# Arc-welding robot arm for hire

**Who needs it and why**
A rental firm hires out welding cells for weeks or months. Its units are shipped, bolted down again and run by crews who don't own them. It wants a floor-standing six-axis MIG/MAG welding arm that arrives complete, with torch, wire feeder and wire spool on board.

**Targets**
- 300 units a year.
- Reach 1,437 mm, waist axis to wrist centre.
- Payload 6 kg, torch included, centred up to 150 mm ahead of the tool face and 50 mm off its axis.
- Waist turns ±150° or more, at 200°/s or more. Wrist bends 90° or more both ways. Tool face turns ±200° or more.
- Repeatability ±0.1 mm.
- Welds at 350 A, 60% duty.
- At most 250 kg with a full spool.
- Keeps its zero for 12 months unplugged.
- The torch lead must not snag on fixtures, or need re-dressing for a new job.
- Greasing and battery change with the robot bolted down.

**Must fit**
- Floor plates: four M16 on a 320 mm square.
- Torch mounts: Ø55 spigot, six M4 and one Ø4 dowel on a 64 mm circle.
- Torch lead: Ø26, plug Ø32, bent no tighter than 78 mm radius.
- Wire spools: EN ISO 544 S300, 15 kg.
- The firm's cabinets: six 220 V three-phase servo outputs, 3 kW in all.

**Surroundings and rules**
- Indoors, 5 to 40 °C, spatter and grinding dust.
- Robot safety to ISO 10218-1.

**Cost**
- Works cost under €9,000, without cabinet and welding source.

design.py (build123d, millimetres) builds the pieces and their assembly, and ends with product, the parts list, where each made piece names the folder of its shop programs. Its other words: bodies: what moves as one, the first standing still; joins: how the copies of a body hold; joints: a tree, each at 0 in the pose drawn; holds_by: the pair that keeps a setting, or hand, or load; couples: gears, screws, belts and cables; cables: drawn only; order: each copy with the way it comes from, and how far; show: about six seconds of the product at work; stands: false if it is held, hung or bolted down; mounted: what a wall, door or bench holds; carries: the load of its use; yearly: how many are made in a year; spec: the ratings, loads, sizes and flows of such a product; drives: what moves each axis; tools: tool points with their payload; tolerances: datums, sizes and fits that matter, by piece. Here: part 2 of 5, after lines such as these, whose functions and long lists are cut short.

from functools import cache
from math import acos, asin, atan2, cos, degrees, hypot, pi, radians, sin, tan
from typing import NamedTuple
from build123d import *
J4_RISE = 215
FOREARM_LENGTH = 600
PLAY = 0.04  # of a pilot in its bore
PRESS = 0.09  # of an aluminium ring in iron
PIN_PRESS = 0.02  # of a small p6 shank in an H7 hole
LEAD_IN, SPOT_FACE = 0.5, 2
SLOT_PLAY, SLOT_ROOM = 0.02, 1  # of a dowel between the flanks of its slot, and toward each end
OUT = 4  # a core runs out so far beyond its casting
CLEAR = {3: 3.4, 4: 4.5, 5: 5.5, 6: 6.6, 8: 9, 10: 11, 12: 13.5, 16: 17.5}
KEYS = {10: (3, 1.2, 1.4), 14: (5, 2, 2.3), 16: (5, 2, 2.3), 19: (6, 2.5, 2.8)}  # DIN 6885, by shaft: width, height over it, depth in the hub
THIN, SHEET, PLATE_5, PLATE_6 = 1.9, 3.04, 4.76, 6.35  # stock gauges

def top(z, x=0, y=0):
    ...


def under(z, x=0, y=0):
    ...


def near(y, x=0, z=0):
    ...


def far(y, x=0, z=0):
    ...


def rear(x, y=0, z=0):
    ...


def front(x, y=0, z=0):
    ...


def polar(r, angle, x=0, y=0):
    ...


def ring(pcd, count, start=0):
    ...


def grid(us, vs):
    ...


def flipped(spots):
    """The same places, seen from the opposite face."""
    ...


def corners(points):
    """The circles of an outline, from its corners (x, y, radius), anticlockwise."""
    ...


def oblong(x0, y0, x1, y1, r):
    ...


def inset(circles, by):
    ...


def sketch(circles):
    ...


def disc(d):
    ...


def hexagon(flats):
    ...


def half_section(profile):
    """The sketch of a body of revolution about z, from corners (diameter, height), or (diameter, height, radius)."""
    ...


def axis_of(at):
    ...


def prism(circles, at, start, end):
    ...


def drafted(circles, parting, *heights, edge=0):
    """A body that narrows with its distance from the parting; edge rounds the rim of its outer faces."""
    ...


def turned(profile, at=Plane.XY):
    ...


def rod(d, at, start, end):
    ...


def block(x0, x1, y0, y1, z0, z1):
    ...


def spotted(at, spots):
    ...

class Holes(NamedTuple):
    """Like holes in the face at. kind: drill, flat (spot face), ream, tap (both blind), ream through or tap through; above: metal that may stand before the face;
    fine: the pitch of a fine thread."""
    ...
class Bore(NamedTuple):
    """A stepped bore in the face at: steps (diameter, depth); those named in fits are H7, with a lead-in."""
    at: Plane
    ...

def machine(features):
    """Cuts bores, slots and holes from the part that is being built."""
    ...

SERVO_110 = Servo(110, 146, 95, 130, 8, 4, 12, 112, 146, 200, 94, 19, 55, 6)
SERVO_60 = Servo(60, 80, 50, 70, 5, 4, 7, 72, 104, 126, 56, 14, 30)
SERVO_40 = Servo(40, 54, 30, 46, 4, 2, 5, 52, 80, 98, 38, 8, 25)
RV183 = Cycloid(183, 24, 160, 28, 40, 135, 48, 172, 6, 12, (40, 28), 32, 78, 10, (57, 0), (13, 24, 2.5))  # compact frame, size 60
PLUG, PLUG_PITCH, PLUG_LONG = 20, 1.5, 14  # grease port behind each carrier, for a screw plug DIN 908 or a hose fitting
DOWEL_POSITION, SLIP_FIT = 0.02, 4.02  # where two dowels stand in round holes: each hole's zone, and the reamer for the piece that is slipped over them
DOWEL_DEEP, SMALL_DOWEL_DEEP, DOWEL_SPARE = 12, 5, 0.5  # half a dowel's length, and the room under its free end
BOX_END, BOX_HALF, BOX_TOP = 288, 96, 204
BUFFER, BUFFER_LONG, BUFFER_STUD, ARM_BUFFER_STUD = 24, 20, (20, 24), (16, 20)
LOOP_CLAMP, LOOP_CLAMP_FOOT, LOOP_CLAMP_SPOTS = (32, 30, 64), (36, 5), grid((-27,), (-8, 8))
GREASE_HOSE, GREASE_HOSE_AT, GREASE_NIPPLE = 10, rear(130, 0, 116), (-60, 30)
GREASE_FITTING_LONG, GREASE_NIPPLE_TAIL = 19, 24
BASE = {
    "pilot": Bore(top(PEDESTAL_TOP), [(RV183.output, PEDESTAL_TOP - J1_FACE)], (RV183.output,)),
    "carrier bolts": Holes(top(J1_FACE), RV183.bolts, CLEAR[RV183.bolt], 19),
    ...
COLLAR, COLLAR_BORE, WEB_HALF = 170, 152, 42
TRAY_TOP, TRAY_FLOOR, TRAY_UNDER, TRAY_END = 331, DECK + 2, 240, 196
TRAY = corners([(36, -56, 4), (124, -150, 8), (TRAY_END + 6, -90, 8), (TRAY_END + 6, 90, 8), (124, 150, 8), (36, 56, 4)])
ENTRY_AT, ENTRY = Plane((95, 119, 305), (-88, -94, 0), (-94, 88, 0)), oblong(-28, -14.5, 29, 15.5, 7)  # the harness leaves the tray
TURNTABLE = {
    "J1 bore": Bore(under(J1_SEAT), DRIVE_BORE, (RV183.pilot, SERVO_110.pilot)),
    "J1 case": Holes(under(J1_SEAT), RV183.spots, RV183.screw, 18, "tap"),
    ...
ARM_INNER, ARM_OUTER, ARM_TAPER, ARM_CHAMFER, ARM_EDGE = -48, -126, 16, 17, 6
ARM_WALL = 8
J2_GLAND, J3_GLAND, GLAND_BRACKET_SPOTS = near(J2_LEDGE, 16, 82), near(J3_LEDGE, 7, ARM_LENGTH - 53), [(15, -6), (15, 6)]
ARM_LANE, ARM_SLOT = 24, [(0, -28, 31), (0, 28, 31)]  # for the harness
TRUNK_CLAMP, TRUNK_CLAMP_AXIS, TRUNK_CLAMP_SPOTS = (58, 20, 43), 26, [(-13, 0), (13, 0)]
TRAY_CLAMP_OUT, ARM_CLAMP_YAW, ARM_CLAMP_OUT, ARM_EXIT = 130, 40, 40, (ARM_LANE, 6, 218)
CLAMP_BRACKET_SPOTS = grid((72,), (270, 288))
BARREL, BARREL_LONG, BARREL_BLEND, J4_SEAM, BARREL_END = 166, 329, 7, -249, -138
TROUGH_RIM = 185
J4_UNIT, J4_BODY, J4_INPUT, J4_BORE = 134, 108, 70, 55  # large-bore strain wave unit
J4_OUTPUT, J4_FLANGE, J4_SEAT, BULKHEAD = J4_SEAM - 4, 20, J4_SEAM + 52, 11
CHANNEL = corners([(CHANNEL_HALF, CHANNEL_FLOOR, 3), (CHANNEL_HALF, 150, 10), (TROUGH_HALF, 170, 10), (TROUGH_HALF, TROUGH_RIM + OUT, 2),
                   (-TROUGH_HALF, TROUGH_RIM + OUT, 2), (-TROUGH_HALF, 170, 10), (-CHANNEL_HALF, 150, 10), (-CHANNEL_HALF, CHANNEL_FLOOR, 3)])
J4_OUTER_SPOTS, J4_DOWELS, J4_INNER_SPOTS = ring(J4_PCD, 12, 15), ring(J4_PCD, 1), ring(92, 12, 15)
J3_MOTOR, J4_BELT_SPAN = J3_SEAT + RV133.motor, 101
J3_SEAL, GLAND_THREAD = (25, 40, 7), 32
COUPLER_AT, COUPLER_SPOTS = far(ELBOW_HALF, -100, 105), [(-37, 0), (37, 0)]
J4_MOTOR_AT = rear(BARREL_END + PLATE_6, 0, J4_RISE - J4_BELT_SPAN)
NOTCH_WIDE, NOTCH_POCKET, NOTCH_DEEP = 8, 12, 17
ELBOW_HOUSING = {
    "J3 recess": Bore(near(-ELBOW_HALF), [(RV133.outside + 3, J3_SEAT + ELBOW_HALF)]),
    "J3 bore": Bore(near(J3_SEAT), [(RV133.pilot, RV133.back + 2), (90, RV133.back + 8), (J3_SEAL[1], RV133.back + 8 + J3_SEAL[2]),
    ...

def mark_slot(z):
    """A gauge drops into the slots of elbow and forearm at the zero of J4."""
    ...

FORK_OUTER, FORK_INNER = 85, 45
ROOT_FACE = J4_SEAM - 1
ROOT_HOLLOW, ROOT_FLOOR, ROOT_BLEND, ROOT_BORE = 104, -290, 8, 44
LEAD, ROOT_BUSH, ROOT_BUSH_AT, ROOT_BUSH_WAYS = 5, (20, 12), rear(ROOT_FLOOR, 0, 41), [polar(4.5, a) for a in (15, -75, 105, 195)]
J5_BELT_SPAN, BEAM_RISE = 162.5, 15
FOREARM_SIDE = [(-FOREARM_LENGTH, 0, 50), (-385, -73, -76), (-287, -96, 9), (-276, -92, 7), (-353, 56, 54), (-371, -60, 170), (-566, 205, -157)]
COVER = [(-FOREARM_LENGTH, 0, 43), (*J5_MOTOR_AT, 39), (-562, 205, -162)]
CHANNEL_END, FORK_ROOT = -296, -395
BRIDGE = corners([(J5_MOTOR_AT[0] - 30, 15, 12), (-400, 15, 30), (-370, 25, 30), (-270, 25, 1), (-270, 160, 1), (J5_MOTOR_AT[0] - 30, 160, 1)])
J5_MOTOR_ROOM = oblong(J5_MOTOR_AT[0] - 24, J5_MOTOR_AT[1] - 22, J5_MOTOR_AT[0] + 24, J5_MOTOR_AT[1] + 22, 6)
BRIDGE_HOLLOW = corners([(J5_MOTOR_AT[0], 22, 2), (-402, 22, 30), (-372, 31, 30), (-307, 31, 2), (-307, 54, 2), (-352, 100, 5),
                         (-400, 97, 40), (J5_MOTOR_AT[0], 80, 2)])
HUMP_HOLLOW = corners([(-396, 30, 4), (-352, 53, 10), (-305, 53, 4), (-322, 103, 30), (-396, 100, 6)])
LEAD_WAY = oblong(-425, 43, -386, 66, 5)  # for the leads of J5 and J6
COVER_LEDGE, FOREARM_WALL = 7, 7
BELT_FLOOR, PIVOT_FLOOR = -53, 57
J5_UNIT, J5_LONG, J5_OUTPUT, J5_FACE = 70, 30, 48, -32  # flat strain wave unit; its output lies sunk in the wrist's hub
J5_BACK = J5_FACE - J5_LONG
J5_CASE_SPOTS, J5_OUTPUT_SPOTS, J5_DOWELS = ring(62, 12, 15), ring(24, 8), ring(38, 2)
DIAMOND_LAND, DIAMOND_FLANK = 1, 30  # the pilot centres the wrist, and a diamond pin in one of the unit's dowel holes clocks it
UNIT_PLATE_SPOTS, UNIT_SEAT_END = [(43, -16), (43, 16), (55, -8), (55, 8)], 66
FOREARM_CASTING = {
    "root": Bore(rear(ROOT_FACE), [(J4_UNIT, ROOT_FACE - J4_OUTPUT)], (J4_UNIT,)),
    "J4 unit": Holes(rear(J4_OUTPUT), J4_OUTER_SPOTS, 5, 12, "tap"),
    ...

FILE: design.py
@cache
def forearm_skin():
    with BuildPart() as skin:
        add(drafted(FOREARM_SIDE, near(0), -FORK_OUTER, 0, FORK_OUTER, edge=5))
        # Below the beams the root is round.
        add(Solid.extrude(rear(-375) * Face(Wire.make_polygon([(0, -22), (-100, -6), (-100, -120), (100, -120), (100, -6)])), (120, 0, 0)) - rod(BARREL,
                rear(0), -400, -200), mode=Mode.SUBTRACT)
        add([rod(BARREL, rear(0), -292, ROOT_FACE), rod(BARREL, rear(0), -320, -292) & block(-320, -292, -90, 90, 0, 90)])
        add(drafted(oblong(ROOT_FACE - 14, -12, ROOT_FACE - 0.3, 12, 1), near(-BARREL / 2 + 3), 0, 6))
    return skin.part


@cache
def forearm_channel():
    """The open way of the torch cable."""
    with BuildPart() as channel:
        extrude(rear(-680) * sketch([(0, 0, FORK_INNER), (FORK_INNER - 5, 130, 5), (5 - FORK_INNER, 130, 5)]), 680 + CHANNEL_END)
        add(block(-680, FORK_ROOT, -FORK_INNER, FORK_INNER, -80, 0))
        extrude(near(0) * sketch(BRIDGE), FORK_OUTER, both=True, mode=Mode.SUBTRACT)
        revolve(rear(0) * half_section([(0, ROOT_FLOOR), (ROOT_HOLLOW, ROOT_FLOOR, ROOT_BLEND), (ROOT_HOLLOW, ROOT_FACE + OUT), (0, ROOT_FACE + OUT)]), axis_of(rear(0)))
    return channel.part


@cache
def forearm_room():
    """The belt room, the pivot's room, and the hollow of bridge and hump between them."""
    with BuildPart() as room:
        extrude(near(BELT_FLOOR) * sketch(inset(COVER, COVER_LEDGE)), FORK_OUTER + OUT + BELT_FLOOR)
        extrude(near(BELT_FLOOR, -FOREARM_LENGTH) * disc(2 * UNIT_SEAT_END), BELT_FLOOR - J5_BACK, mode=Mode.SUBTRACT)
        extrude(near(FORK_OUTER + OUT) * sketch(inset(COVER, COVER_LEDGE)), FORK_OUTER + OUT - PIVOT_FLOOR)
        extrude(near(PIVOT_FLOOR + 1) * sketch(J5_MOTOR_ROOM), PIVOT_FLOOR + 2 - BELT_FLOOR)
        extrude(near(0) * sketch(BRIDGE_HOLLOW), FORK_INNER - 5, both=True)
        extrude(near(0) * sketch(HUMP_HOLLOW), FORK_OUTER - FOREARM_WALL, both=True)
        extrude(near(75) * sketch(LEAD_WAY), 75 - PIVOT_FLOOR)
    return room.part


def make_forearm():
    with BuildPart() as forearm:
        add(forearm_skin())
        add(forearm_channel(), mode=Mode.SUBTRACT)
        add(forearm_room(), mode=Mode.SUBTRACT)
        add(mark_slot(0), mode=Mode.SUBTRACT)
        machine(FOREARM_CASTING)
    return forearm.part


# ---------------------------------------------------------------- Wrist body and gear case
HUB_HALF, HUB, WAY = 43, 88, 46
NOSE_RING, NOSE_SEAM, NOSE_FRONT, NOSE_END = -112, -120, -160, -174
J6_MODULE, J6_WHEEL, J6_PINION = 1, 70, 34
J6_RISE = J6_MODULE * (J6_WHEEL + J6_PINION) / 2
EGG = [(0, 0, 53), (19, 62, 22), (0, -65, 150), (-19, 62, 22)]
WRIST_SIDE, WRIST_HALF = [(-96, -34, 12), (0, 0, 41), (26, 69, 12), (-98, 69, 12)], 33
NECK_STATIONS = ((NOSE_SEAM, 0), (-78, 0), (-70, 12), (-52, 21))  # x, and how far inside the egg of the nose
WRIST_OPENING = corners([(NOSE_RING, -70, 1), (-20, -70, 1), (-36, -20, 1), (-64, 15, 8), (NOSE_RING, 15, 3)])
# With the wrist raised, the torch cable lies in a round groove up the tail, at three diameters' radius
TORCH_CABLE, TAIL_GROOVE, TAIL_WALL = 26, 32, 4
TAIL_AT, TAIL_RADIUS = near(0, -45, 3 * TORCH_CABLE), 2.5 * TORCH_CABLE
J6_TUNNEL, J6_LEAD_GROOVE = oblong(-23, J6_RISE - 23, 23, J6_RISE + 23, 6.5), oblong(15, J6_RISE - 10, 28.5, J6_RISE + 10, 2)
J6_LEAD_WAY = corners([(20, 60, 1), (20, 36, 3), (26.5, 22, 3), (26.5, 6, 1), (38.5, 6, 1), (38.5, 24, 3), (28.5, 44, 3), (28.5, 60, 1)])  # in the far cheek
NOSE_UPPER, NOSE_LOWER, NOSE_DOWELS = grid((-38, 38), (50,)), grid((-10, 10), (-44,)), grid((-35, 35), (30,))  # screws from behind
NOSE_WALL, NOSE_BORE, NOSE_FLARE = 17, 49, (2, 11)  # the way opens downward toward the rear, for the torch cable with the wrist bent down
PIVOT_SPIGOT, PIVOT_SPOTS, END_COVER = 32, ring(41, 4, 45), 4  # an end cover shuts the pivot's bore off from the cable way
GEARHEAD, GEARHEAD_LENGTH, GEARHEAD_PILOT, GEARHEAD_SPOTS = 44, 34, 38, ring(49, 2, 135)
GEARHEAD_ROOM = inset(J6_TUNNEL, -1)  # the tunnel's mouth: its cored wall stays clear of the gearhead wherever that is set
# The gearhead slides so far under its screws. With the nose complete on the bench, it is set to 0.02 of backlash at the tightest place of the mesh;
# the run-out of the hardened gears opens that to 0.06 at most
MESH_SHIFT = 0.25
J6_BEARING, J6_REAR_SEAL = (50, 80, 13), (42, 52, 4)
RETAINER_SPOTS = ring(89, 6)
WRIST_BODY = {
    "J5 pilot": Bore(near(-HUB_HALF), [(J5_UNIT + 3, HUB_HALF + J5_FACE - 2), (J5_OUTPUT, HUB_HALF + J5_FACE)], (J5_OUTPUT,)),
    "J5 screws": Holes(near(J5_FACE), J5_OUTPUT_SPOTS, CLEAR[4], -J5_FACE - WAY / 2),
    "J5 pin": Holes(near(J5_FACE), J5_DOWELS[:1], 4, SMALL_DOWEL_DEEP, "ream"),
    "J5 zero mark": Holes(under(-HUB / 2, 0, HUB_HALF - 5), [(0, 0)], 3, 2, above=1),
    "pivot bore": Bore(far(HUB_HALF), [(PIVOT_SPIGOT, HUB_HALF - WAY / 2), (PIVOT_SPIGOT - 0.4, HUB_HALF + WAY / 2 + 1.5)], (PIVOT_SPIGOT,)),
    "pivot": Holes(far(HUB_HALF), PIVOT_SPOTS, 4, 13, "tap"),
    "upper screws": Holes(front(NOSE_SEAM), NOSE_UPPER, CLEAR[4], 42),
    "lower screws": Holes(front(NOSE_SEAM), NOSE_LOWER, CLEAR[4], NOSE_RING - NOSE_SEAM),
    "upper seats": Holes(rear(NECK_STATIONS[1][0]), NOSE_UPPER, 9, 1, "flat", 10),
    "lower seats": Holes(rear(NOSE_RING), NOSE_LOWER, 9, 1, "flat", 1),
    "dowels": Holes(front(NOSE_SEAM), NOSE_DOWELS, 4, 7, "ream"),
}
GEAR_CASE = {
    "main bore": Bore(front(NOSE_END), [(J6_BEARING[1], J6_BEARING[2] + 2), (74, NOSE_SEAM - NOSE_END - NOSE_WALL),
                                        (J6_REAR_SEAL[1], NOSE_SEAM - NOSE_END - NOSE_WALL + J6_REAR_SEAL[2]), (NOSE_BORE, NOSE_SEAM - NOSE_END)], (J6_BEARING[1], J6_REAR_SEAL[1])),
    "pinion bore": Bore(rear(NOSE_SEAM, 0, J6_RISE), [(GEARHEAD_PILOT + 2 * MESH_SHIFT, 32)], (GEARHEAD_PILOT + 2 * MESH_SHIFT,)),
    "retainer": Holes(front(NOSE_END), RETAINER_SPOTS, 3, 8, "tap"),
    "nose": Holes(rear(NOSE_SEAM), NOSE_UPPER + NOSE_LOWER, 4, 10.5, "tap"),
    "dowels": Holes(rear(NOSE_SEAM), NOSE_DOWELS, SLIP_FIT, 7, "ream"),
    "gearhead": Holes(rear(NOSE_SEAM, 0, J6_RISE), GEARHEAD_SPOTS, 4, 8, "tap"),
    "front plug": Holes(front(NOSE_FRONT, 0, 62), [(0, 0)], 8, 8, "tap through"),
    "side plug seat": Holes(near(-52.5, -149), [(0, 0)], 15, 1.5, "flat", 1),
    "side plug": Holes(near(-51, -149), [(0, 0)], 8, 15, "tap through"),
}


@cache
def wrist_skin():
    with BuildPart() as skin:
        add(drafted(WRIST_SIDE, near(0), -WRIST_HALF, 0, WRIST_HALF, edge=7))
        add(drafted([(0, 0, HUB / 2 + 1)], near(0), -HUB_HALF, 0, HUB_HALF, edge=2))
        loft([rear(x) * sketch(inset(EGG, by)) for x, by in NECK_STATIONS], ruled=True)
    return skin.part


@cache
def wrist_way():
    """The way of the torch cable, open below, on the near side and up the tail."""
    with BuildPart() as way:
        extrude(near(0) * sketch(WRIST_OPENING), 70)
        extrude(near(5) * disc(HUB + 2.4), 85, mode=Mode.SUBTRACT)
        extrude(rear(NOSE_RING) * sketch([(0, 0, WAY / 2), (0, -60, WAY / 2)]), 170)
        loft([rear(x) * sketch([(0, 0, WAY / 2), (0, -drop, WAY / 2)]) for x, drop in zip((NOSE_SEAM - OUT, NOSE_SEAM, NOSE_RING), NOSE_FLARE[:1] + NOSE_FLARE)], ruled=True)
        bed = TAIL_AT.origin.Z - TAIL_RADIUS - TAIL_GROOVE / 2
        revolve(rear(TAIL_AT.origin.X) * sketch([(0, bed, TAIL_GROOVE / 2), (0, bed - 30, TAIL_GROOVE / 2)]), axis_of(TAIL_AT), 98)
    return way.part


@cache
def wrist_room():
    """The tunnel of the J6 motor, and the walled way of its leads to the pivot."""
    with BuildPart() as room:
        for section in (J6_TUNNEL, J6_LEAD_GROOVE):
            extrude(rear(NOSE_SEAM - OUT) * sketch(section), 150)
        extrude(rear(NOSE_SEAM - OUT) * sketch(GEARHEAD_ROOM), OUT + NECK_STATIONS[1][0] - NOSE_SEAM)
        add(block(TAIL_AT.origin.X, 40, -40, 40, 20, 80) - rod(2 * (TAIL_RADIUS - TAIL_WALL), TAIL_AT, -50, 50), mode=Mode.SUBTRACT)
        extrude(rear(0) * sketch(J6_LEAD_WAY), 9, both=True)
        extrude(far(WAY / 2 - 6) * disc(22), 22)
    return room.part


def make_wrist_body():
    with BuildPart() as wrist:
        add(wrist_skin())
        add(wrist_way(), mode=Mode.SUBTRACT)
        add(wrist_room(), mode=Mode.SUBTRACT)
        machine(WRIST_BODY)
    return wrist.part


@cache
def gear_case_skin():
    with BuildPart() as skin:
        add(drafted(EGG, front(NOSE_SEAM), 0, NOSE_SEAM - NOSE_FRONT, edge=10))
        add(drafted([(0, 0, EGG[0][2] - 0.6)], front(NOSE_SEAM), 10, NOSE_SEAM - NOSE_END))
    return skin.part


def make_gear_case():
    with BuildPart() as case:
        add(gear_case_skin())
        machine(GEAR_CASE)
    return case.part


# ---------------------------------------------------------------- Standard parts
CAP_HEAD = {3: (5.5, 2.5), 4: (7, 3), 5: (8.5, 4), 6: (10, 5), 8: (13, 6), 10: (16, 8), 12: (18, 10), 16: (24, 14)}  # ISO 4762: head, key
BUTTON_HEAD = {3: (5.7, 1.65, 2), 4: (7.6, 2.2, 2.5), 5: (9.5, 2.75, 3), 8: (14, 4.4, 5)}  # ISO 7380: head, height, key
TERMINAL_THICK, TERMINAL_LONG = 0.8, 20
KEY_HOLE = 10
RUBBER_PRESS = 0.2  # of a rubber-cased seal in its bore
BUSH_OVERSIZE = 1.075  # of a solid rubber bush against its seat


def make_cap_screw(d, length):
    head, key = CAP_HEAD[d]
    with BuildPart() as screw:
        revolve(half_section([(0, -length), (0.85 * d, -length), (d, 0.075 * d - length), (d, 0), (head, 0), (head, 0.9 * d), (head - 0.2 * d, d), (0, d)]))
        extrude(top(d) * hexagon(key), -0.55 * d, mode=Mode.SUBTRACT)
    return screw.part


def make_button_screw(d, length):
    head, high, key = BUTTON_HEAD[d]
    with BuildPart() as screw:
        revolve(half_section([(0, -length), (0.8 * d, -length), (d, 0.1 * d - length), (d, 0), (head, 0), (head, 0.2 * high), (0.78 * head, 0.7 * high),
                              (0.45 * head, high), (0, high)]))
        extrude(top(high) * hexagon(key), -0.6 * high, mode=Mode.SUBTRACT)
    return screw.part


def make_set_screw(d, length):
    with BuildPart() as screw:
        revolve(half_section([(0, -length), (0.78 * d, -length), (d, 0.12 * d - length), (d, 0), (0, 0)]))
        extrude(hexagon(d / 2), -0.4 * length, mode=Mode.SUBTRACT)
    return screw.part


def make_nut(d, flats, high):
    with BuildPart() as nut:
        extrude(hexagon(flats), high)
        extrude(disc(d), high, mode=Mode.SUBTRACT)
    return nut.part


def make_lock_nut(d, flats, high, over_all):
    with BuildPart() as nut:
        extrude(hexagon(flats), high)
        extrude(disc(0.94 * flats), over_all)
        extrude(disc(d), over_all, mode=Mode.SUBTRACT)
    return nut.part


def make_washer(bore, outside, thick):
    with BuildPart() as washer:
        extrude(disc(outside) - disc(bore), thick)
    return washer.part


def make_ring_terminal():
    """The lead comes in along -y."""
    with BuildPart() as terminal:
        extrude(sketch([(0, 0, 4.75), (0, 8, 2)]) - disc(5.3), TERMINAL_THICK)
        add(rod(5.5, far(0, 0, 2.75), 8, TERMINAL_LONG))
    return terminal.part


def make_dowel(d, length):
    with BuildPart() as dowel:
        revolve(half_section([(0, 0), (0.8 * d, 0), (d, 0.1 * d), (d, length - 0.1 * d), (0.8 * d, length), (0, length)]))
    return dowel.part


def make_diamond_pin(d, length):
    """The shank is pressed in; the head bears on two lands across y, and is relieved along x."""
    shank, head, half, slope = d + PIN_PRESS, d - SLOT_PLAY, length / 2, tan(radians(DIAMOND_FLANK))
    tip = (head + DIAMOND_LAND / slope) / 2
    with BuildPart() as pin:
        revolve(half_section([(0, 0), (0.8 * d, 0), (shank, 0.1 * d), (shank, half), (head, half), (head, length - 0.1 * d), (0.8 * d, length), (0, length)]))
        with BuildSketch(top(half)):
            Circle(d)
            Polygon((tip * slope, 0), (0, tip), (-tip * slope, 0), (0, -tip), align=None, mode=Mode.SUBTRACT)
        extrude(amount=half, mode=Mode.SUBTRACT)
    return pin.part


def make_o_ring(bore, cord):
    with BuildPart() as seal:
        Torus((bore + cord) / 2, cord / 2)
    return seal.part


def make_lip_seal(shaft, outside, wide):
    """Its open side is at z = 0."""
    outside += RUBBER_PRESS
    with BuildPart() as seal:
        revolve(half_section([(outside, 0), (outside, wide), (shaft + 1.5, wide), (shaft - 0.3, 0.3 * wide), (shaft + 1, 0.1 * wide), (shaft + 3, 0.1 * wide),
                              (shaft + 4, wide - 1.2), (outside - 2.4, wide - 1.2), (outside - 2.4, 0)]))
    return seal.part


def make_bearing_ring(bore, outside, wide, inner):
    """The balls or rollers are drawn as a ridge of the inner ring in a groove of the outer one"""
    middle, row = (bore + outside) / 2, (outside - bore) / 8
    side, skin = (-1, bore) if inner else (1, outside)
    with BuildPart() as part:
        revolve(half_section([(skin, 0), (middle + side * row, 0), (middle + side * row, wide / 2 - row), (middle + side * 0.05 + row * 1.5, wide / 2),
                              (middle + side * row, wide / 2 + row), (middle + side * row, wide), (skin, wide)]))
    return part.part


def make_grease_plug():
    with BuildPart() as plug:
        revolve(half_section([(0, -PLUG_LONG), (PLUG - 2, -PLUG_LONG), (PLUG, 1 - PLUG_LONG), (PLUG, 0), (25, 0), (25, 3), (23, 4), (0, 4)]))
        extrude(top(4) * hexagon(10), -6, mode=Mode.SUBTRACT)
    return plug.part


def make_grease_fitting():
    with BuildPart() as fitting:
        revolve(half_section([(5, -12), (PLUG - 2, -12), (PLUG, -11), (PLUG, 0), (26, 0), (26, 3), (14, 3), (14, GREASE_FITTING_LONG), (5, GREASE_FITTING_LONG)]))
        extrude(top(3) * (hexagon(22) - disc(5)), 8)
    return fitting.part


def make_grease_nipple():
    """The ball valve in its head is left out"""
    with BuildPart() as nipple:
        revolve(half_section([(2, -GREASE_NIPPLE_TAIL), (GREASE_HOSE, -GREASE_NIPPLE_TAIL), (GREASE_HOSE, -14), (12, -13), (12, 0), (8, 0), (8, 7), (4.6, 10),
                              (6.5, 12.5, 2), (4, 15), (2, 15)]))
        extrude(hexagon(17) - disc(2), 5)
    return nipple.part


def make_gland(thread, flats, high):
    """For the user's own leads; it comes shut by a membrane"""
    with BuildPart() as gland:
        extrude(hexagon(flats), 0.3 * high)
        revolve(half_section([(0, -9), (thread, -9), (thread, 0), (0.85 * flats, 0), (0.85 * flats, 0.42 * high), (flats, 0.42 * high), (flats, high, 0.15 * flats), (0, high)]))
        extrude(top(-7) * disc(0.75 * thread), high + 7, mode=Mode.SUBTRACT)
    return gland.part


def make_port_plug():
    with BuildPart() as plug:
        revolve(half_section([(0, -8), (GLAND_THREAD - 2, -8), (GLAND_THREAD, -7), (GLAND_THREAD, 0), (37, 0), (37, 3), (35, 4), (0, 4)]))
        extrude(top(4) * hexagon(10), -6, mode=Mode.SUBTRACT)
    return plug.part


def make_grommet():
    """Slit, so that it goes onto the lead; its top is at z = 0."""
    with BuildPart() as grommet:
        extrude(disc(NOTCH_POCKET), -NOTCH_DEEP)
        add(block(-NOTCH_WIDE / 2, NOTCH_WIDE / 2, -7, 7, -NOTCH_DEEP, 0))
        extrude(far(0, 0, J4_LEAD_HIGH - TROUGH_RIM) * disc(J4_LEAD), 7, both=True, mode=Mode.SUBTRACT)
    return grommet.part


def make_blanking_grommet():
    lip = KEY_HOLE + 3
    with BuildPart() as grommet:
        revolve(half_section([(0, -SHEET - 1.5), (KEY_HOLE, -SHEET - 1.5), (KEY_HOLE + 1.5, -SHEET), (KEY_HOLE, -SHEET), (KEY_HOLE, 0), (lip, 0), (lip, 1.5, 1), (0, 1.5)]))
    return grommet.part


def make_lead_bush(seat, long, ways):
    """Slit rubber, drawn free and squeezed in its seat: it seals the leads and holds them. Its tapered end, at z = 0, goes in first."""
    free = seat * BUSH_OVERSIZE
    with BuildPart() as bush:
        revolve(half_section([(0, 0), (seat - 0.5, 0), (free, 1.5), (free, long), (0, long)]))
        add([rod(LEAD, top(0, x, y), 0, long) for x, y in ways], mode=Mode.SUBTRACT)
    return bush.part


def make_end_cover():
    d = PIVOT_SPIGOT + RUBBER_PRESS
    with BuildPart() as cover:
        revolve(half_section([(0, 0), (d - 1, 0), (d, 0.5), (d, END_COVER), (d - 3, END_COVER), (d - 3, 1.5), (0, 1.5)]))
    return cover.part


def make_slot_grommet():
    with BuildPart() as grommet:
        extrude(sketch(ARM_SLOT), ARM_WALL)
        for z in (-2, ARM_WALL):
            extrude(top(z) * sketch(inset(ARM_SLOT, -2)), 2)
        extrude(top(-2) * sketch(inset(ARM_SLOT, 2.5)), ARM_WALL + 4, mode=Mode.SUBTRACT)
    return grommet.part


# ---------------------------------------------------------------- Servo motors, each with brake and encoder
FLAT = 0.8  # on the 8 mm shafts; the thicker ones have keys
OUTLET, SOCKET_THREAD = 7, (12, 8)
PLUG_HIGH, PLUG_OUTLET = 25, (22, 18)  # an angled plug: its height, and where its lead leaves
J4_LEAD, J4_LEAD_HIGH = 7, 174


def feather_key(shaft, start, end):
    wide, high, _ = KEYS[shaft]
    return block(0, shaft / 2 + high, -wide / 2, wide / 2, start, end)


def keyway(shaft, start, end):
    wide, _, deep = KEYS[shaft]
    return block(0, shaft / 2 + deep, -wide / 2 - 0.01, wide / 2 + 0.01, start, end)


def servo_sockets(s):
    """Faces of the power and the encoder socket, and their diameter."""
    if s.short:
        return [top(z, -s.side / 2 - OUTLET / 2, y) for y, z in ((4.5, s.stator - 4), (-4.5, s.brake + 8))], OUTLET
    if s is SERVO_40:
        return [top(s.encoder + 9, x, 8) for x in (-7, 7)], 10
    aside, out = (18, 12) if s is SERVO_60 else (0, 0.36 * s.side)
    return [far(s.side / 2 + out, aside, z) for z in (s.stator - 0.2 * s.side, s.encoder - 0.2 * s.side)], 0.26 * s.side


def add_socket(s, k):
    """Adds the power (0) or the encoder socket (1) to the motor's side."""
    faces, d = servo_sockets(s)
    if s.short:
        add(prism(oblong(-d / 2, -d / 2, d / 2 + 3, d / 2, 1), faces[k], -d, 0))
    else:
        add(rod(d, faces[k], (s.side / 2 - 1) * (s is SERVO_60 or k == 0) - faces[k].origin.Y, 0))
    if s is SERVO_60:
        add(rod(SOCKET_THREAD[0], faces[k], -SOCKET_THREAD[1] - 2, 0), mode=Mode.SUBTRACT)


def make_motor_plug():
    """Body and union nut are drawn as one"""
    (thread, long), nut, (reach, high) = SOCKET_THREAD, servo_sockets(SERVO_60)[1], PLUG_OUTLET
    with BuildPart() as plug:
        revolve(half_section([(0, -long), (thread - 1, -long), (thread, 0.5 - long), (thread, 0), (nut, 0), (nut, 11), (13, 11), (13, PLUG_HIGH, 1), (0, PLUG_HIGH)]))
        extrude(rear(0, 0, high) * disc(11), reach)
    return plug.part


def servo_shell(s, start, end):
    """A length of the square housing, relieved at the corners for screws and key."""
    half, head = s.side / 2, CAP_HEAD[s.screw][0] / 2 + 0.6
    with BuildPart() as shell:
        add(block(-half, half, -half, half, start, end) & rod(s.across, top(0), start, end))
        add([prism([(x, y, head), (1.4 * x, 1.4 * y, 2.2 * head)], top(0), max(start, s.flange), end) for x, y in ring(s.pcd, 4, 45)], mode=Mode.SUBTRACT)
    return shell.part


def make_motor_case(s):
    with BuildPart() as case:
        add(servo_shell(s, 0, s.stator))
        revolve(half_section([(0, -2.5), (s.pilot - 1, -2.5), (s.pilot - PLAY, -2), (s.pilot - PLAY, 0), (0, 0)]))
        if s is not SERVO_40:
            add_socket(s, 0)
        extrude(top(s.flange + 2) * disc(0.82 * s.side), s.stator - s.flange - 8, mode=Mode.SUBTRACT)
        extrude(top(-3) * disc(s.shaft + 0.06), s.stator + 3, mode=Mode.SUBTRACT)
        add(Holes(top(s.flange), s.spots, CLEAR[s.screw], s.flange).cutters(), mode=Mode.SUBTRACT)
    return case.part


def make_motor_stator(s):
    start, end, d, bore = s.flange + 3, s.stator - 7, 0.82 * s.side, 0.48 * s.side
    coil = (end - start) / 6
    with BuildPart() as stator:
        revolve(half_section([(bore + 2, start), (d - 5, start), (d - 5, start + coil), (d, start + coil), (d, end - coil), (d - 5, end - coil), (d - 5, end),
                              (bore + 2, end), (bore + 2, end - coil), (bore, end - coil), (bore, start + coil), (bore + 2, start + coil)]))
    return stator.part

def make_motor_rotor(s):
    start, end, drum = s.flange + 2.1, s.stator - 6.1, 0.48 * s.side - 1
    coil = (end - start) / 6
    with BuildPart() as rotor:
        revolve(half_section([(0, -s.reach), (s.shaft - 1, -s.reach), (s.shaft, 0.5 - s.reach), (s.shaft, start), (s.shaft + 4, start),
                              (s.shaft + 4, start + coil), (drum, start + coil), (drum, end - coil), (s.shaft + 4, end - coil), (s.shaft + 4, end), (s.shaft, end),
                    (s.shaft, s.stator + 2), (0.6 * s.side, s.stator + 2), (0.6 * s.side, s.stator + 5), (s.shaft, s.stator + 5), (s.shaft, s.brake + 6),
                    (0.6 * s.cap, s.brake + 6), (0.6 * s.cap, s.brake + 7), (0, s.brake + 7)]))  # with brake disc and code disc
        if s.shaft in KEYS:
            add(feather_key(s.shaft, 3 - s.reach, -12))
            machine(dict(enumerate(s.end_threads)))
        else:
            add(block(s.shaft / 2 - FLAT, s.shaft, -s.shaft, s.shaft, -s.reach, -5), mode=Mode.SUBTRACT)
    return rotor.part


def make_motor_brake(s):
    with BuildPart() as brake:
        add(servo_shell(s, s.stator, s.brake))
        extrude(top(s.stator) * disc(0.6 * s.side + 2), 5.3, mode=Mode.SUBTRACT)
        extrude(top(s.stator) * disc(s.shaft + 1), s.brake - s.stator, mode=Mode.SUBTRACT)
    return brake.part


def make_motor_encoder(s):
    sockets, plug = servo_sockets(s)
    with BuildPart() as cap:
        add(servo_shell(s, s.brake, s.encoder) if s is SERVO_60 else turned([(0, s.brake), (s.cap, s.brake), (s.cap, s.encoder, 0.12 * s.cap), (0, s.encoder)]))
        if s is SERVO_40:
            add([rod(plug, at, -10, 0) for at in sockets])
        else:
            add_socket(s, 1)
        extrude(top(s.brake) * disc(0.7 * s.cap), 0.6 * (s.encoder - s.brake), mode=Mode.SUBTRACT)
    return cap.part


# ---------------------------------------------------------------- Cycloidal reducers of J1 to J3
CORD, GROOVE_WIDE, GROOVE_DEEP = 2, 2.7, 1.55
INPUT_SEAL = (RV183.hub, 47, 7)
SEAL_RING_LENGTH, SEAL_RING_FLANGE = 15, (104, 3)
FACE_SEAL, INPUT_GEAR_LONG = 46, 60  # the face seal lies inside the rows of bolts
SEAL_WASHER = {5: (5.7, 9, 1), 6: (6.7, 10, 1)}  # bonded seal under the input gear's screw, whose hole leads past the lip seal; its rubber lip is left out


def input_tip(r, s):
    return r.motor - s.reach - INPUT_GEAR_LONG


def carrier_threads(r):
    return Holes(under(-r.face), r.bolts, r.bolt, 21, "tap")


def make_cycloid_case(r):
    pilot, groove = r.pilot - PLAY, r.pilot - 2 * GROOVE_DEEP
    with BuildPart() as case:
        revolve(half_section([(r.output + 0.1, -r.nose), (pilot, -r.nose), (pilot, -r.flange), (r.outside, -r.flange), (r.outside, 0), (pilot, 0),
                              (pilot, 8 - GROOVE_WIDE / 2), (groove, 8 - GROOVE_WIDE / 2), (groove, 8 + GROOVE_WIDE / 2), (pilot, 8 + GROOVE_WIDE / 2),
                    (pilot, r.back - 1), (pilot - 2, r.back), (r.output + 0.1, r.back), (r.output + 0.1, 4), (r.output - 14, 4), (r.output - 14, -16), (r.output + 0.1, -16)]))
        add(Holes(top(0), r.spots, CLEAR[r.screw], r.flange).cutters(), mode=Mode.SUBTRACT)
    return case.part


def make_cycloid_carrier(r):
    d, groove, bore = r.output - PLAY, FACE_SEAL + CORD, 0.7 * r.hub + 2
    with BuildPart() as carrier:
        revolve(half_section([(bore, -r.face), (groove - GROOVE_WIDE, -r.face), (groove - GROOVE_WIDE, GROOVE_DEEP - r.face),
                              (groove + GROOVE_WIDE, GROOVE_DEEP - r.face), (groove + GROOVE_WIDE, -r.face), (d - 1, -r.face), (d, 0.5 - r.face),
                    (d, -16.05), (r.output - 15, -16.05), (r.output - 15, 4.05), (d, 4.05), (d, r.back - 2), (r.hub + 4, r.back - 2),
                    (r.hub + 4, r.back - 14), (bore, r.back - 14)]))
        add(carrier_threads(r).cutters() + Holes(under(-r.face), flipped(r.dowels), r.dowel, DOWEL_DEEP, "ream").cutters(), mode=Mode.SUBTRACT)
    return carrier.part


def make_input_gear(r, s):
    tip, floor, end, way = input_tip(r, s), r.motor - s.reach, r.motor - 8, CLEAR[s.end_screw]
    with BuildPart() as gear:
        revolve(half_section([(way, tip), (0.7 * r.hub, tip), (0.7 * r.hub, tip + 12), (0.55 * r.hub, tip + 14), (0.55 * r.hub, floor - 6),
                              (r.hub - 3, floor - 6), (r.hub, floor - 3), (r.hub, end - 2), (r.hub - 1.5, end),
                    (s.shaft + 1, end), (s.shaft + 0.02, end - 0.5), (s.shaft + 0.02, floor), (way, floor)]))
        add(keyway(s.shaft, floor + 1, end), mode=Mode.SUBTRACT)
    return gear.part


def seal_ring_profile():
    d, (flange, thick), (shaft, seat, wide) = SERVO_110.pilot + PRESS, SEAL_RING_FLANGE, INPUT_SEAL
    return [(flange, 0), (flange, thick), (d, thick), (d, SEAL_RING_LENGTH - 1), (d - 1, SEAL_RING_LENGTH), (shaft + 6, SEAL_RING_LENGTH), (shaft + 6, wide),
            (seat, wide), (seat, LEAD_IN), (seat + 1, 0)]


def make_seal_ring():
    """Carries the input seal between reducer and motor."""
    with BuildPart() as part:
        revolve(half_section(seal_ring_profile()))
    return part.part


# ---------------------------------------------------------------- Strain wave units of J4 to J6, output face at z = 0
J4_DEPTH, J4_SHAFT_END = J4_SEAT - J4_OUTPUT, 84
J4_PULLEY_SPOTS = ring(62.5, 6)
J4_CASE_THREADS = Holes(top(J4_DEPTH), J4_INNER_SPOTS, 5, 12, "tap")
J4_INPUT_THREADS = Holes(top(J4_SHAFT_END), J4_PULLEY_SPOTS, 3, 9, "tap")
J5_CASE_THREADS = Holes(top(J5_LONG), J5_CASE_SPOTS, 3, 7, "tap")
J5_OUTPUT_THREADS = Holes(under(0), J5_OUTPUT_SPOTS, 4, 10, "tap")
J5_PULLEY_AT = 9.5  # above the belt room's floor
GEARHEAD_SHAFT, GEARHEAD_REACH = 10, 30
GEARHEAD_THREADS = Holes(top(GEARHEAD_LENGTH), SERVO_40.spots, 4, 9, "tap")


def make_j4_output():
    d = J4_UNIT - PLAY
    with BuildPart() as part:
        revolve(half_section([(J4_INPUT + 0.1, 0), (d - 1, 0), (d, 0.5), (d, J4_FLANGE), (100.1, J4_FLANGE), (100.1, 16), (106.1, 13), (100.1, 10),
                              (100.1, 5), (J4_INPUT + 0.1, 5)]))
        add(Holes(top(J4_FLANGE), J4_OUTER_SPOTS, CLEAR[5], J4_FLANGE).cutters() + Holes(under(0), J4_DOWELS, 4, SMALL_DOWEL_DEEP, "ream").cutters(), mode=Mode.SUBTRACT)
    return part.part


def make_j4_case():
    d = J4_BODY - PLAY
    with BuildPart() as part:
        revolve(half_section([(82, 6), (100, 6), (100, 10), (106, 13), (100, 16), (100, J4_FLANGE + 1), (d, J4_FLANGE + 1), (d, J4_DEPTH - 0.5),
                              (d - 1, J4_DEPTH), (J4_INPUT + 0.06, J4_DEPTH), (J4_INPUT + 0.06, J4_DEPTH - 8), (82, J4_DEPTH - 8)]))
        add(J4_CASE_THREADS.cutters(), mode=Mode.SUBTRACT)
    return part.part


def make_j4_wave_generator():
    d = J4_INPUT
    with BuildPart() as part:
        revolve(half_section([(J4_BORE, 1), (d, 1), (d, 5.1), (d + 3, 5.1), (d + 3, 34), (81, 34), (81, J4_DEPTH - 8.1), (d, J4_DEPTH - 8.1),
                              (d, J4_SHAFT_END - 4), (d - PLAY, J4_SHAFT_END - 4), (d - PLAY, J4_SHAFT_END), (J4_BORE, J4_SHAFT_END)]))
        add(J4_INPUT_THREADS.cutters(), mode=Mode.SUBTRACT)
    return part.part


def make_j5_output():
    d = J5_OUTPUT - PLAY
    with BuildPart() as part:
        revolve(half_section([(0, 0), (d - 1, 0), (d, 0.5), (d, 6), (d + 6, 9), (d, 12), (d, 15), (0, 15)]))
        add(J5_OUTPUT_THREADS.cutters() + Holes(under(0), J5_DOWELS, 4, SMALL_DOWEL_DEEP + DOWEL_SPARE, "ream").cutters(), mode=Mode.SUBTRACT)
    return part.part


def make_j5_case():
    d, bore, spline, shaft = J5_UNIT - PLAY, J5_OUTPUT + 0.06, 52, SERVO_40.shaft + 0.06
    with BuildPart() as part:
        revolve(half_section([(bore, 3), (d - 1, 3), (d, 3.5), (d, J5_LONG), (shaft, J5_LONG), (shaft, J5_LONG - 5), (spline, J5_LONG - 5), (spline, 15),
                              (bore, 15), (bore, 12), (bore + 6, 9), (bore, 6)]))
        add(J5_CASE_THREADS.cutters(), mode=Mode.SUBTRACT)
    return part.part


def make_j5_wave_generator():
    end, d = J5_LONG + 19, SERVO_40.shaft
    with BuildPart() as part:
        revolve(half_section([(0, 15.1), (d, 15.1), (d, 18), (50, 18), (50, J5_LONG - 5.1), (d, J5_LONG - 5.1), (d, end - 0.5), (d - 1, end), (0, end)]))
        add(block(d / 2 - FLAT, d, -d, d, J5_LONG + 0.5, end), mode=Mode.SUBTRACT)
    return part.part


def make_gearhead_case():
    half = GEARHEAD / 2
    with BuildPart() as part:
        extrude(sketch(oblong(-half, -half, half, half, 6.5)), GEARHEAD_LENGTH)
        revolve(half_section([(0, -8), (GEARHEAD_PILOT - 1, -8), (GEARHEAD_PILOT - PLAY, -7.5), (GEARHEAD_PILOT - PLAY, 0), (0, 0)]))
        extrude(disc(GEARHEAD_SHAFT + 0.06), -8, mode=Mode.SUBTRACT)
        extrude(top(-3) * disc(30), GEARHEAD_LENGTH + 3, mode=Mode.SUBTRACT)
        add(Holes(top(6), GEARHEAD_SPOTS, CLEAR[4], 6).cutters() + [prism([(x, y, 4), (1.3 * x, 1.3 * y, 7)], top(0), 6, GEARHEAD_LENGTH)
                for x, y in GEARHEAD_SPOTS], mode=Mode.SUBTRACT)
        add(GEARHEAD_THREADS.cutters(), mode=Mode.SUBTRACT)
    return part.part


def make_gearhead_output():
    d = GEARHEAD_SHAFT
    with BuildPart() as part:
        revolve(half_section([(0, -GEARHEAD_REACH), (d - 1, -GEARHEAD_REACH), (d, 0.5 - GEARHEAD_REACH), (d, -2.95), (29.9, -2.95), (29.9, 22), (28, 22), (28, 6), (0, 6)]))
        add(feather_key(d, 2 - GEARHEAD_REACH, -12))
    return part.part


def make_gearhead_input():
    d = SERVO_40.shaft
    with BuildPart() as part:
        revolve(half_section([(d + 0.02, 6.1), (14, 6.1), (14, 14), (27.5, 14), (27.5, 21), (14, 21), (14, 31.4), (d + 0.02, 31.4)]))
        add(block(d / 2 - FLAT + 0.02, d / 2 + 1, -3.5, 3.5, 8, 27))
    return part.part


# ---------------------------------------------------------------- Belts and pulleys, HTD 5M
BELT_PITCH, BELT_WIDE, BELT_BACK, BELT_LINE = 5, 9, 1.7, 0.57
TOOTH_GAP, TOOTH_DEEP, BELT_LEAD_IN = 3.2, 2.2, 3
TOOTH_ROUND = 0.5  # the tips clear the fillets at the roots of the belt's teeth
J4_DRIVER_AT = 11.5


class Pulley(NamedTuple):
    """From z = 0: hub, flange, teeth."""
    teeth: int
    bore: float
    hub: float
    hub_long: float
    flange: float
    flange_long: float
    face: float

    @property
    def outside(self):
        return self.teeth * BELT_PITCH / pi - 2 * BELT_LINE

    @property
    def tip_angle(self):
        """From the middle of a gap to where the round of a tip ends."""
        return degrees(asin((TOOTH_GAP / 2 + TOOTH_ROUND) / (self.outside / 2 - TOOTH_ROUND)))

    @property
    def length(self):
        return self.hub_long + self.flange_long + self.face

    @property
    def set_screw(self):
        return Holes(rear(self.hub / 2, 0, self.hub_long / 2), [(0, 0)], 4, (self.hub - self.bore) / 2 + 1, "tap through")


J4_WHEEL = Pulley(48, J4_BORE + 1, 78, 5, 83, 2, 13)
J4_DRIVER = Pulley(26, SERVO_60.shaft + 0.02, 28, 8, 47, 2, 14)
J5_WHEEL = Pulley(22, SERVO_40.shaft + 0.02, 20, 6.5, 39, 1.5, 10)
J5_DRIVER = J5_WHEEL._replace(teeth=18, flange=33)
J4_WHEEL_RECESS = 3
J4_WHEEL_SCREWS = Holes(top(J4_WHEEL.length), J4_PULLEY_SPOTS, CLEAR[3], J4_WHEEL.length - J4_WHEEL_RECESS)
# The J4 belt runs between the opposite flanges of its pulleys, the J5 belt between the wheel's flange and a guide screwed to its face.
BELT_GUIDE_SCREWS = Holes(top(J5_WHEEL.length), ring(19, 2, 90), 3, 7.5, "tap")


def pulley_profile(p):
    flange = p.hub_long + p.flange_long
    inside = [(p.bore, J4_WHEEL_RECESS), (J4_INPUT, J4_WHEEL_RECESS), (J4_INPUT, LEAD_IN), (J4_INPUT + 1, 0)] if p is J4_WHEEL else [(p.bore, LEAD_IN), (p.bore + 1, 0)]
    end = [(p.outside, p.length - BELT_LEAD_IN), (p.outside - 2 * BELT_LEAD_IN, p.length)] if p is J4_DRIVER else [(p.outside, p.length)]
    return [(p.hub, 0), (p.hub, p.hub_long), (p.flange, p.hub_long), (p.flange, flange), (p.outside, flange), *end, (p.bore, p.length), *inside]


def toothed_section(p):
    """One pitch is a round tip, a gap with straight flanks and a round floor, another tip and a land."""
    rim, half, step = p.outside / 2, TOOTH_GAP / 2, 360 / p.teeth
    centre = polar(rim - TOOTH_ROUND, p.tip_angle)
    tip, middle, flank, root = polar(rim, p.tip_angle), polar(TOOTH_ROUND, -45, *centre), (centre[0], half), (rim - TOOTH_DEEP + half, half)
    side = [Edge.make_three_point_arc(tip, middle, flank), Edge.make_line(flank, root)]
    pitch = [*side, *(edge.mirror(Plane.XZ) for edge in side), Edge.make_three_point_arc(root, (rim - TOOTH_DEEP, 0), *flipped([root])),
             Edge.make_three_point_arc(tip, polar(rim, step / 2), polar(rim, step - p.tip_angle))]
    face = Face(Wire([Rot(0, 0, step * k) * edge for k in range(p.teeth) for edge in pitch]))
    return face if face.normal_at().Z > 0 else -face


def make_pulley(p):
    with BuildPart() as pulley:
        revolve(half_section(pulley_profile(p)))
        extrude(top(p.length) * (disc(p.flange) - toothed_section(p)), p.face, dir=(0, 0, -1), mode=Mode.SUBTRACT)
        machine({"screws": J4_WHEEL_SCREWS if p is J4_WHEEL else p.set_screw})
        if p is J4_DRIVER:
            add(keyway(SERVO_60.shaft, 0, p.length), mode=Mode.SUBTRACT)
        if p is J5_WHEEL:
            machine({"guide": BELT_GUIDE_SCREWS})
    return pulley.part


def belt_guide_blank():
    return pierced(disc(J5_WHEEL.flange) - disc(SERVO_40.shaft + 1), CLEAR[3], BELT_GUIDE_SCREWS.spots)


def make_belt(first, second, span):
    """The back of a toothed belt, from the first pulley along x; its teeth are left out"""
    wheels = [(0, 0, first.outside / 2 + 0.02), (span, 0, second.outside / 2 + 0.02)]
    with BuildPart() as belt:
        extrude(sketch(inset(wheels, -BELT_BACK)) - sketch(wheels), BELT_WIDE / 2, both=True)
    return belt.part


# ---------------------------------------------------------------- Flat and bent sheet
def pierced(face, d, spots):
    return face - [Pos(x, y) * disc(d) for x, y in spots]


def slots(spots, d, dx, dy):
    return [sketch([(x - dx, y - dy, d / 2), (x + dx, y + dy, d / 2)]) for x, y in spots]


def make_plate(blank, thickness, features={}):
    with BuildPart() as plate:
        extrude(blank, thickness, dir=(0, 0, 1))
        machine(features)
    return plate.part


class Fold(NamedTuple):
    """A right-angle bend upward. It begins at x = start of the blank; a turn about z gives other sides."""
    start: float
    radius: float
    turn: float = 0

    def k(self, thickness):
        return 0.38 if self.radius <= thickness else 0.43

    def allowance(self, thickness):
        return pi / 2 * (self.radius + self.k(thickness) * thickness)


def make_folded(blank, thickness, folds):
    with BuildPart() as part:
        extrude(blank, thickness, dir=(0, 0, 1))
        for fold in folds:
            spin, end = Rot(0, 0, fold.turn), fold.start + fold.allowance(thickness)
            flat = Rot(0, 0, -fold.turn) * Solid.extrude(blank.face(), (0, 0, thickness))
            zone = (flat & block(fold.start, end, -500, 500, 0, thickness)).bounding_box()
            pivot = far(0, fold.start, fold.radius + thickness)
            bend = (rod(2 * (fold.radius + thickness), pivot, zone.min.Y, zone.max.Y) - rod(2 * fold.radius, pivot, zone.min.Y, zone.max.Y)) & block(fold.start,
                    500, -500, 500, -1, fold.radius + thickness)
            flange = Pos(fold.start + fold.radius + thickness, 0, fold.radius + thickness) * Rot(0, -90, 0) * Pos(-end, 0, 0) * (flat & block(end, 1000, -500, 500, 0, thickness))
            add(spin * block(fold.start, 1000, -500, 500, 0, thickness), mode=Mode.SUBTRACT)
            add([spin * bend, spin * flange])
    return part.part


# Base: connector plate and battery lid
MOTOR_SOCKET, ENCODER_SOCKET, WELD_SOCKET = (14, 8, 103), (34, -56, 83), (-56, -52)  # heavy-duty sizes 16B and 10B: place, hole distance
SOCKET_ROWS = (-16, 16)
BOARD, BOARD_AT, BOARD_SPOTS = (80, 44), (30, 53), grid((-36, 36), (-18, 18))
BATTERY_AT, BATTERY_SPOTS = (242.5, 36), [(0, -24), (0, 24)]  # under the lid
STANDOFF_LONG, STANDOFF_STUD = 8, 4
STANDOFF_THREAD = Holes(top(STANDOFF_LONG), [(0, 0)], 3, 6, "tap through")


def shifted(spots, at):
    return [(u + at[0], v + at[1]) for u, v in spots]


def socket_spots(socket):
    return shifted(grid((-socket[2] / 2, socket[2] / 2), SOCKET_ROWS), socket)


CONNECTOR_PLATE = {
    "sockets": Holes(top(PLATE_5), socket_spots(MOTOR_SOCKET) + socket_spots(ENCODER_SOCKET) + shifted(ring(40, 2, 90), WELD_SOCKET), 4, PLATE_5, "tap through"),
    "standoffs": Holes(top(PLATE_5), shifted(BOARD_SPOTS, BOARD_AT), 3, PLATE_5, "tap through"),
}


def connector_plate_blank():
    face = pierced(sketch(oblong(2 - BOX_HALF, -92, BOX_HALF - 2, 92, 6)), CLEAR[5], BASE["plate"].spots)
    face = pierced(face, 12.3, [GREASE_NIPPLE])
    return pierced(face, 28, [WELD_SOCKET]) - [sketch(oblong(u - long / 2 + 8, v - 17, u + long / 2 - 8, v + 17, 3)) for u, v, long in (MOTOR_SOCKET, ENCODER_SOCKET)]


def battery_lid_blank():
    face = pierced(sketch(oblong(198, -88, BOX_END - 1, 88, 5)), CLEAR[5], BASE["lid"].spots)
    return pierced(face, CLEAR[3], shifted(BATTERY_SPOTS, BATTERY_AT))


def make_socket(long):
    with BuildPart() as socket:
        extrude(sketch(oblong(-long / 2 - 5, -21.5, long / 2 + 5, 21.5, 4)), 5)
        extrude(top(5) * sketch(oblong(5.5 - long / 2, -19, long / 2 - 5.5, 19, 4)), 22)
        extrude(sketch(oblong(9 - long / 2, -16, long / 2 - 9, 16, 3)), -12)
        extrude(top(17) * (sketch(oblong(4 - long / 2, -35, long / 2 - 4, 4, 3)) - sketch(oblong(7 - long / 2, -27, long / 2 - 7, 10, 1))), 8)  # locking lever
        extrude(top(27) * sketch(oblong(9 - long / 2, -16, long / 2 - 9, 16, 2)), -14, mode=Mode.SUBTRACT)
        add(Holes(top(5), grid((-long / 2, long / 2), SOCKET_ROWS), CLEAR[4], 5).cutters(), mode=Mode.SUBTRACT)
        with Locations(top(13)), GridLocations(7, 7, int(long / 7) - 3, 4):
            Cylinder(1, 9, align=(Align.CENTER, Align.CENTER, Align.MIN))
    return socket.part


def make_weld_socket():
    with BuildPart() as socket:
        revolve(half_section([(0, -22), (27, -22), (27, 0), (50, 0), (50, 5), (30, 5), (30, 18), (22, 18), (22, 2), (0, 2)]))
        add(Holes(top(5), ring(40, 2, 90), CLEAR[4], 5).cutters(), mode=Mode.SUBTRACT)
    return socket.part


def make_standoff():
    with BuildPart() as standoff:
        extrude(hexagon(5.5), STANDOFF_LONG)
        extrude(disc(3), -STANDOFF_STUD)
        add(STANDOFF_THREAD.cutters(), mode=Mode.SUBTRACT)
    return standoff.part


def make_battery_board():
    return make_plate(pierced(sketch(oblong(-BOARD[0] / 2, -BOARD[1] / 2, BOARD[0] / 2, BOARD[1] / 2, 1)), 3.2, BOARD_SPOTS), 1.6)


def make_battery_pack():
    with BuildPart() as pack:
        extrude(sketch(oblong(-26, -28, 26, 28, 3)), 1.6)
        extrude(top(1.6) * sketch(oblong(-26, -17, 26, 17, 3)), 17.4)
        add(Holes(top(1.6), BATTERY_SPOTS, CLEAR[3], 1.6).cutters(), mode=Mode.SUBTRACT)
    return pack.part


# Turntable: tray lid, harness guide and cable entry
GUIDE_AT, GUIDE_SPOTS, GUIDE_FOLD = (103, 54), [(-25, 0), (-8, 0)], Fold(4, 7)
GUIDE_CLAMP = (185, 17)  # in the blank: holes for a clamp of the user's own leads
ENTRY_WAYS = [(-15.5, 3.5, 19), (2, 4, 14), (15.5, 5.5, 11), (-0.5, -8.5, 8), (9, -6.5, 8), (17.5, -4.5, 6), (23.5, -0.5, 6), (-20, -9, 6), (-9.5, -9, 6)]  # place and diameter of each strand
TRUNK_STRANDS = (0, 1, 2, 7, 8)  # these go on to the elbow
LOOP_WAYS_AT, TRUNK_WAYS_AT = Plane((0, 0, LOOP_CLAMP[2] / 2), (0, 0, 1), (0, -1, 0)), Plane((0, 0, TRUNK_CLAMP_AXIS), (-1, 0, 0), (0, -1, 0))
TRUNK_CLAMP_THREADS = Holes(under(0), TRUNK_CLAMP_SPOTS, 5, 9.5, "tap")
TRAY_CLAMP_AT = Plane(ENTRY_AT.from_local_coords((0, TRUNK_CLAMP_AXIS, TRAY_CLAMP_OUT)), -ENTRY_AT.x_dir, (0, 0, -1))


def tray_lid_blank():
    face = (sketch(inset(TRAY, 1)) & sketch(oblong(40, -160, TRAY_END - 1, 160, 1))) - sketch([(0, 0, COLLAR / 2 + 2)])
    ear, half = top(0, *tuple(TRAY_CLAMP_AT.origin)[:2]).location * Rot(0, 0, Vector(1, 0).get_signed_angle(TRAY_CLAMP_AT.x_dir, Vector(0, 0, 1))), TRUNK_CLAMP[0] / 2
    face += ear * pierced(sketch(oblong(-half, -TRAY_CLAMP_OUT - 8, half, TRUNK_CLAMP[1] / 2, 5)), CLEAR[5], TRUNK_CLAMP_SPOTS)  # for the trunk's clamp
    return pierced(pierced(face, CLEAR[4], TURNTABLE["lid"].spots), CLEAR[6], shifted([(v, u) for u, v in GUIDE_SPOTS], GUIDE_AT))


def harness_guide_blank():
    face = sketch(corners([(-34, -16, 5), (113, -16, 20), (143, -24, 20), (201, 4, 5), (201, 40, 5), (150, 40, 20), (113, 16, 20), (-34, 16, 5)]))
    face = pierced(pierced(face, CLEAR[6], GUIDE_SPOTS), CLEAR[5], shifted([(v, u) for u, v in TRUNK_CLAMP_SPOTS], GUIDE_CLAMP))
    return face - slots(grid((158,), (-5, 24)), 5, 3, 0)  # for a cable tie


def make_loop_clamp():
    """Body, cap and rubber insert are drawn as one, closed on the strands"""
    (thick, long, high), (reach, foot) = LOOP_CLAMP, LOOP_CLAMP_FOOT
    side = corners([(-reach, 0, 0.5), (thick / 2, 0, 6), (thick / 2, high, 6), (-thick / 2, high, 6), (-thick / 2, foot, 3), (-reach, foot, 1)])
    with BuildPart() as clamp:
        extrude(near(0) * sketch(side), long / 2, both=True)
        add([prism([(u, v, d / 2)], LOOP_WAYS_AT, -long, long) for u, v, d in ENTRY_WAYS], mode=Mode.SUBTRACT)
        add(Holes(top(foot), LOOP_CLAMP_SPOTS, CLEAR[5], foot).cutters(), mode=Mode.SUBTRACT)
    return clamp.part


def make_trunk_clamp():
    """Body, cap and rubber insert are drawn as one, closed on the strands"""
    wide, long, high = TRUNK_CLAMP
    with BuildPart() as clamp:
        extrude(near(0) * sketch(corners([(-wide / 2, 0, 1), (wide / 2, 0, 1), (wide / 2, high, 8), (-wide / 2, high, 8)])), long / 2, both=True)
        add([prism([(u, v, d / 2)], TRUNK_WAYS_AT, -long, long) for u, v, d in (ENTRY_WAYS[k] for k in TRUNK_STRANDS)], mode=Mode.SUBTRACT)
        add(TRUNK_CLAMP_THREADS.cutters(), mode=Mode.SUBTRACT)
    return clamp.part


def make_cable_entry():
    with BuildPart() as entry:
        extrude(sketch(inset(ENTRY, -0.4)), -12)
        extrude(Pos(0, 2) * sketch(inset(ENTRY, -2)), 3)
        add([rod(d, top(0, u, v), -12, 3) for u, v, d in ENTRY_WAYS], mode=Mode.SUBTRACT)
    return entry.part


def make_buffer(stud, long):
    """Steel core and rubber sleeve are drawn as one"""
    with BuildPart() as buffer:
        revolve(half_section([(0, -long), (stud, -long), (stud, 0), (BUFFER, 0), (BUFFER, BUFFER_LONG, 3), (0, BUFFER_LONG)]))
        extrude(top(BUFFER_LONG) * hexagon(8), -6, mode=Mode.SUBTRACT)
    return buffer.part


# Lower arm: brackets of the conduit glands, and of the clamp outside its lower slot
GLAND_FOLD, GLAND_HIGH = Fold(THIN, THIN, 180), 20
ARM_CLAMP_AT = Plane((*polar(ARM_CLAMP_OUT, 90 - ARM_CLAMP_YAW, *ARM_EXIT[:2]), ARM_EXIT[2] + TRUNK_CLAMP_AXIS), polar(1, 180 - ARM_CLAMP_YAW), (0, 0, -1))
CLAMP_BRACKET_AT, CLAMP_BRACKET_FOLD = Plane((0, ARM_INNER, ARM_CLAMP_AT.origin.Z), (0, 0, -1), (0, 1, 0)), Fold(-PLATE_5 - 7, 7)


def clamp_bracket_blank():
    """Its foot lies behind the slot, and its shelf reaches out over the trunk."""
    fold = CLAMP_BRACKET_FOLD
    shelf = fold.start + fold.allowance(PLATE_5) - fold.radius - PLATE_5 - ARM_INNER
    foot = [(ARM_CLAMP_AT.origin.Z - z, -x) for x, z in CLAMP_BRACKET_SPOTS]
    clamp = [(shelf + p.origin.Y, -p.origin.X) for p in spotted(ARM_CLAMP_AT, TRUNK_CLAMP_SPOTS)]
    face = sketch(corners([(-54, -90, 5), (shelf + 30, -90, 10), (shelf + 68, -36, 8), (shelf + 45, -18, 8), (shelf - 24, -60, 10), (-54, -60, 5)]))
    return pierced(face, CLEAR[5], foot + clamp)


def gland_bracket_blank():
    centre = -GLAND_FOLD.start - GLAND_FOLD.allowance(THIN) - GLAND_HIGH + 2 * THIN
    return pierced(pierced(sketch(corners([(centre - 13, -13, 8), (20, -13, 4), (20, 13, 4), (centre - 13, 13, 8)])), 20.3, [(centre, 0)]), CLEAR[4], GLAND_BRACKET_SPOTS)


# Elbow: rear plate, nut plate, sleeve, lid and harness coupler
SLEEVE, SLEEVE_BORE, SLEEVE_FLANGE, SLEEVE_LONG = 53, 50, (76, 22), 122
SLEEVE_SPOTS, SLEEVE_SEAT, SLEEVE_FLAT = ring(66, 3, 90), 5, 27.5  # the lid slides in under the flat
REAR_PLATE = {"sleeve": Holes(top(PLATE_6), SLEEVE_SPOTS, 3, PLATE_6, "tap through")}
NUT_PLATE = {"motor": Holes(top(PLATE_6), SERVO_60.spots, 5, PLATE_6, "tap through")}
SLEEVE_HOLES = {"screws": Holes(top(SLEEVE_FLANGE[1]), SLEEVE_SPOTS, CLEAR[3], SLEEVE_FLANGE[1]),
                "heads": Holes(top(SLEEVE_FLANGE[1]), SLEEVE_SPOTS, 6.5, SLEEVE_FLANGE[1] - SLEEVE_SEAT, "flat")}
LID_END = 10  # over the top edge of the feeder's bracket, which closes the trough behind
COUPLER, CORD_GRIP = (62, 50, 34), (4, 8)  # a grip is so much wider than its lead, and so long
COUPLER_OUTLETS = [(23, 16, 7), (9, 16, LEAD), (23, -16, J4_LEAD), (23, 0, J4_LEAD), *((u, -12, LEAD) for u in (-24, -13, -2, 9))]  # power and encoder of J3 to J6


def rear_plate_blank():
    """It stands on the rims, and fills the trough between them."""
    face = (sketch([(0, 0, 70)]) & sketch(oblong(-80, TROUGH_RIM + 0.2 - J4_RISE, 80, 80, 1))) + Pos(0, -J4_RISE) * sketch(inset(CHANNEL, 1))
    face = pierced(pierced(face, SLEEVE + 0.2, [(0, 0)]), CLEAR[5], ELBOW_HOUSING["rear plate"].spots)
    return face - slots([(0, -J4_BELT_SPAN)], SERVO_60.pilot + 0.4, 0, 2) - slots(shifted(SERVO_60.spots, (0, -J4_BELT_SPAN)), CLEAR[5], 0, 2)


def nut_plate_blank():
    return pierced(sketch(oblong(-30.5, -30.5, 30.5, 30.5, 4)), 36, [(0, 0)])


def sleeve_profile():
    flange, thick = SLEEVE_FLANGE
    return [(SLEEVE - 0.4, -SLEEVE_LONG), (SLEEVE, 1 - SLEEVE_LONG), (SLEEVE, 0), (flange, 0), (flange, thick),
            (SLEEVE_BORE, thick, 1.5), (SLEEVE_BORE, -SLEEVE_LONG, 1)]


def make_cable_sleeve():
    with BuildPart() as sleeve:
        revolve(half_section(sleeve_profile()))
        add(block(-40, 40, -40, -SLEEVE_FLAT, 0, SLEEVE_FLANGE[1]), mode=Mode.SUBTRACT)
        machine(SLEEVE_HOLES)
    return sleeve.part


def elbow_lid_blank():
    return pierced(sketch(oblong(J4_MOTOR_AT.origin.X + 0.2, -72, LID_END, 72, 4)), CLEAR[4], ELBOW_HOUSING["lid"].spots)


def make_harness_coupler():
    (long, wide, high), (wider, grip) = COUPLER, CORD_GRIP
    with BuildPart() as coupler:
        extrude(sketch(oblong(-43, -10, 43, 10, 5)), 4)
        extrude(sketch(oblong(-long / 2, -wide / 2, long / 2, wide / 2, 4)), high)
        for u, v, d in COUPLER_OUTLETS:
            extrude(top(high, u, v) * disc(d + wider), grip)
        add(Holes(top(4), COUPLER_SPOTS, CLEAR[4], 4).cutters(), mode=Mode.SUBTRACT)
    return coupler.part


# ---------------------------------------------------------------- Forearm: guard tube, covers, motor plate and pivot
J5_PLATE = {"motor": Holes(top(PLATE_5), ring(SERVO_40.pcd, 2, 135 - BEAM_RISE), 4, PLATE_5, "tap through")}
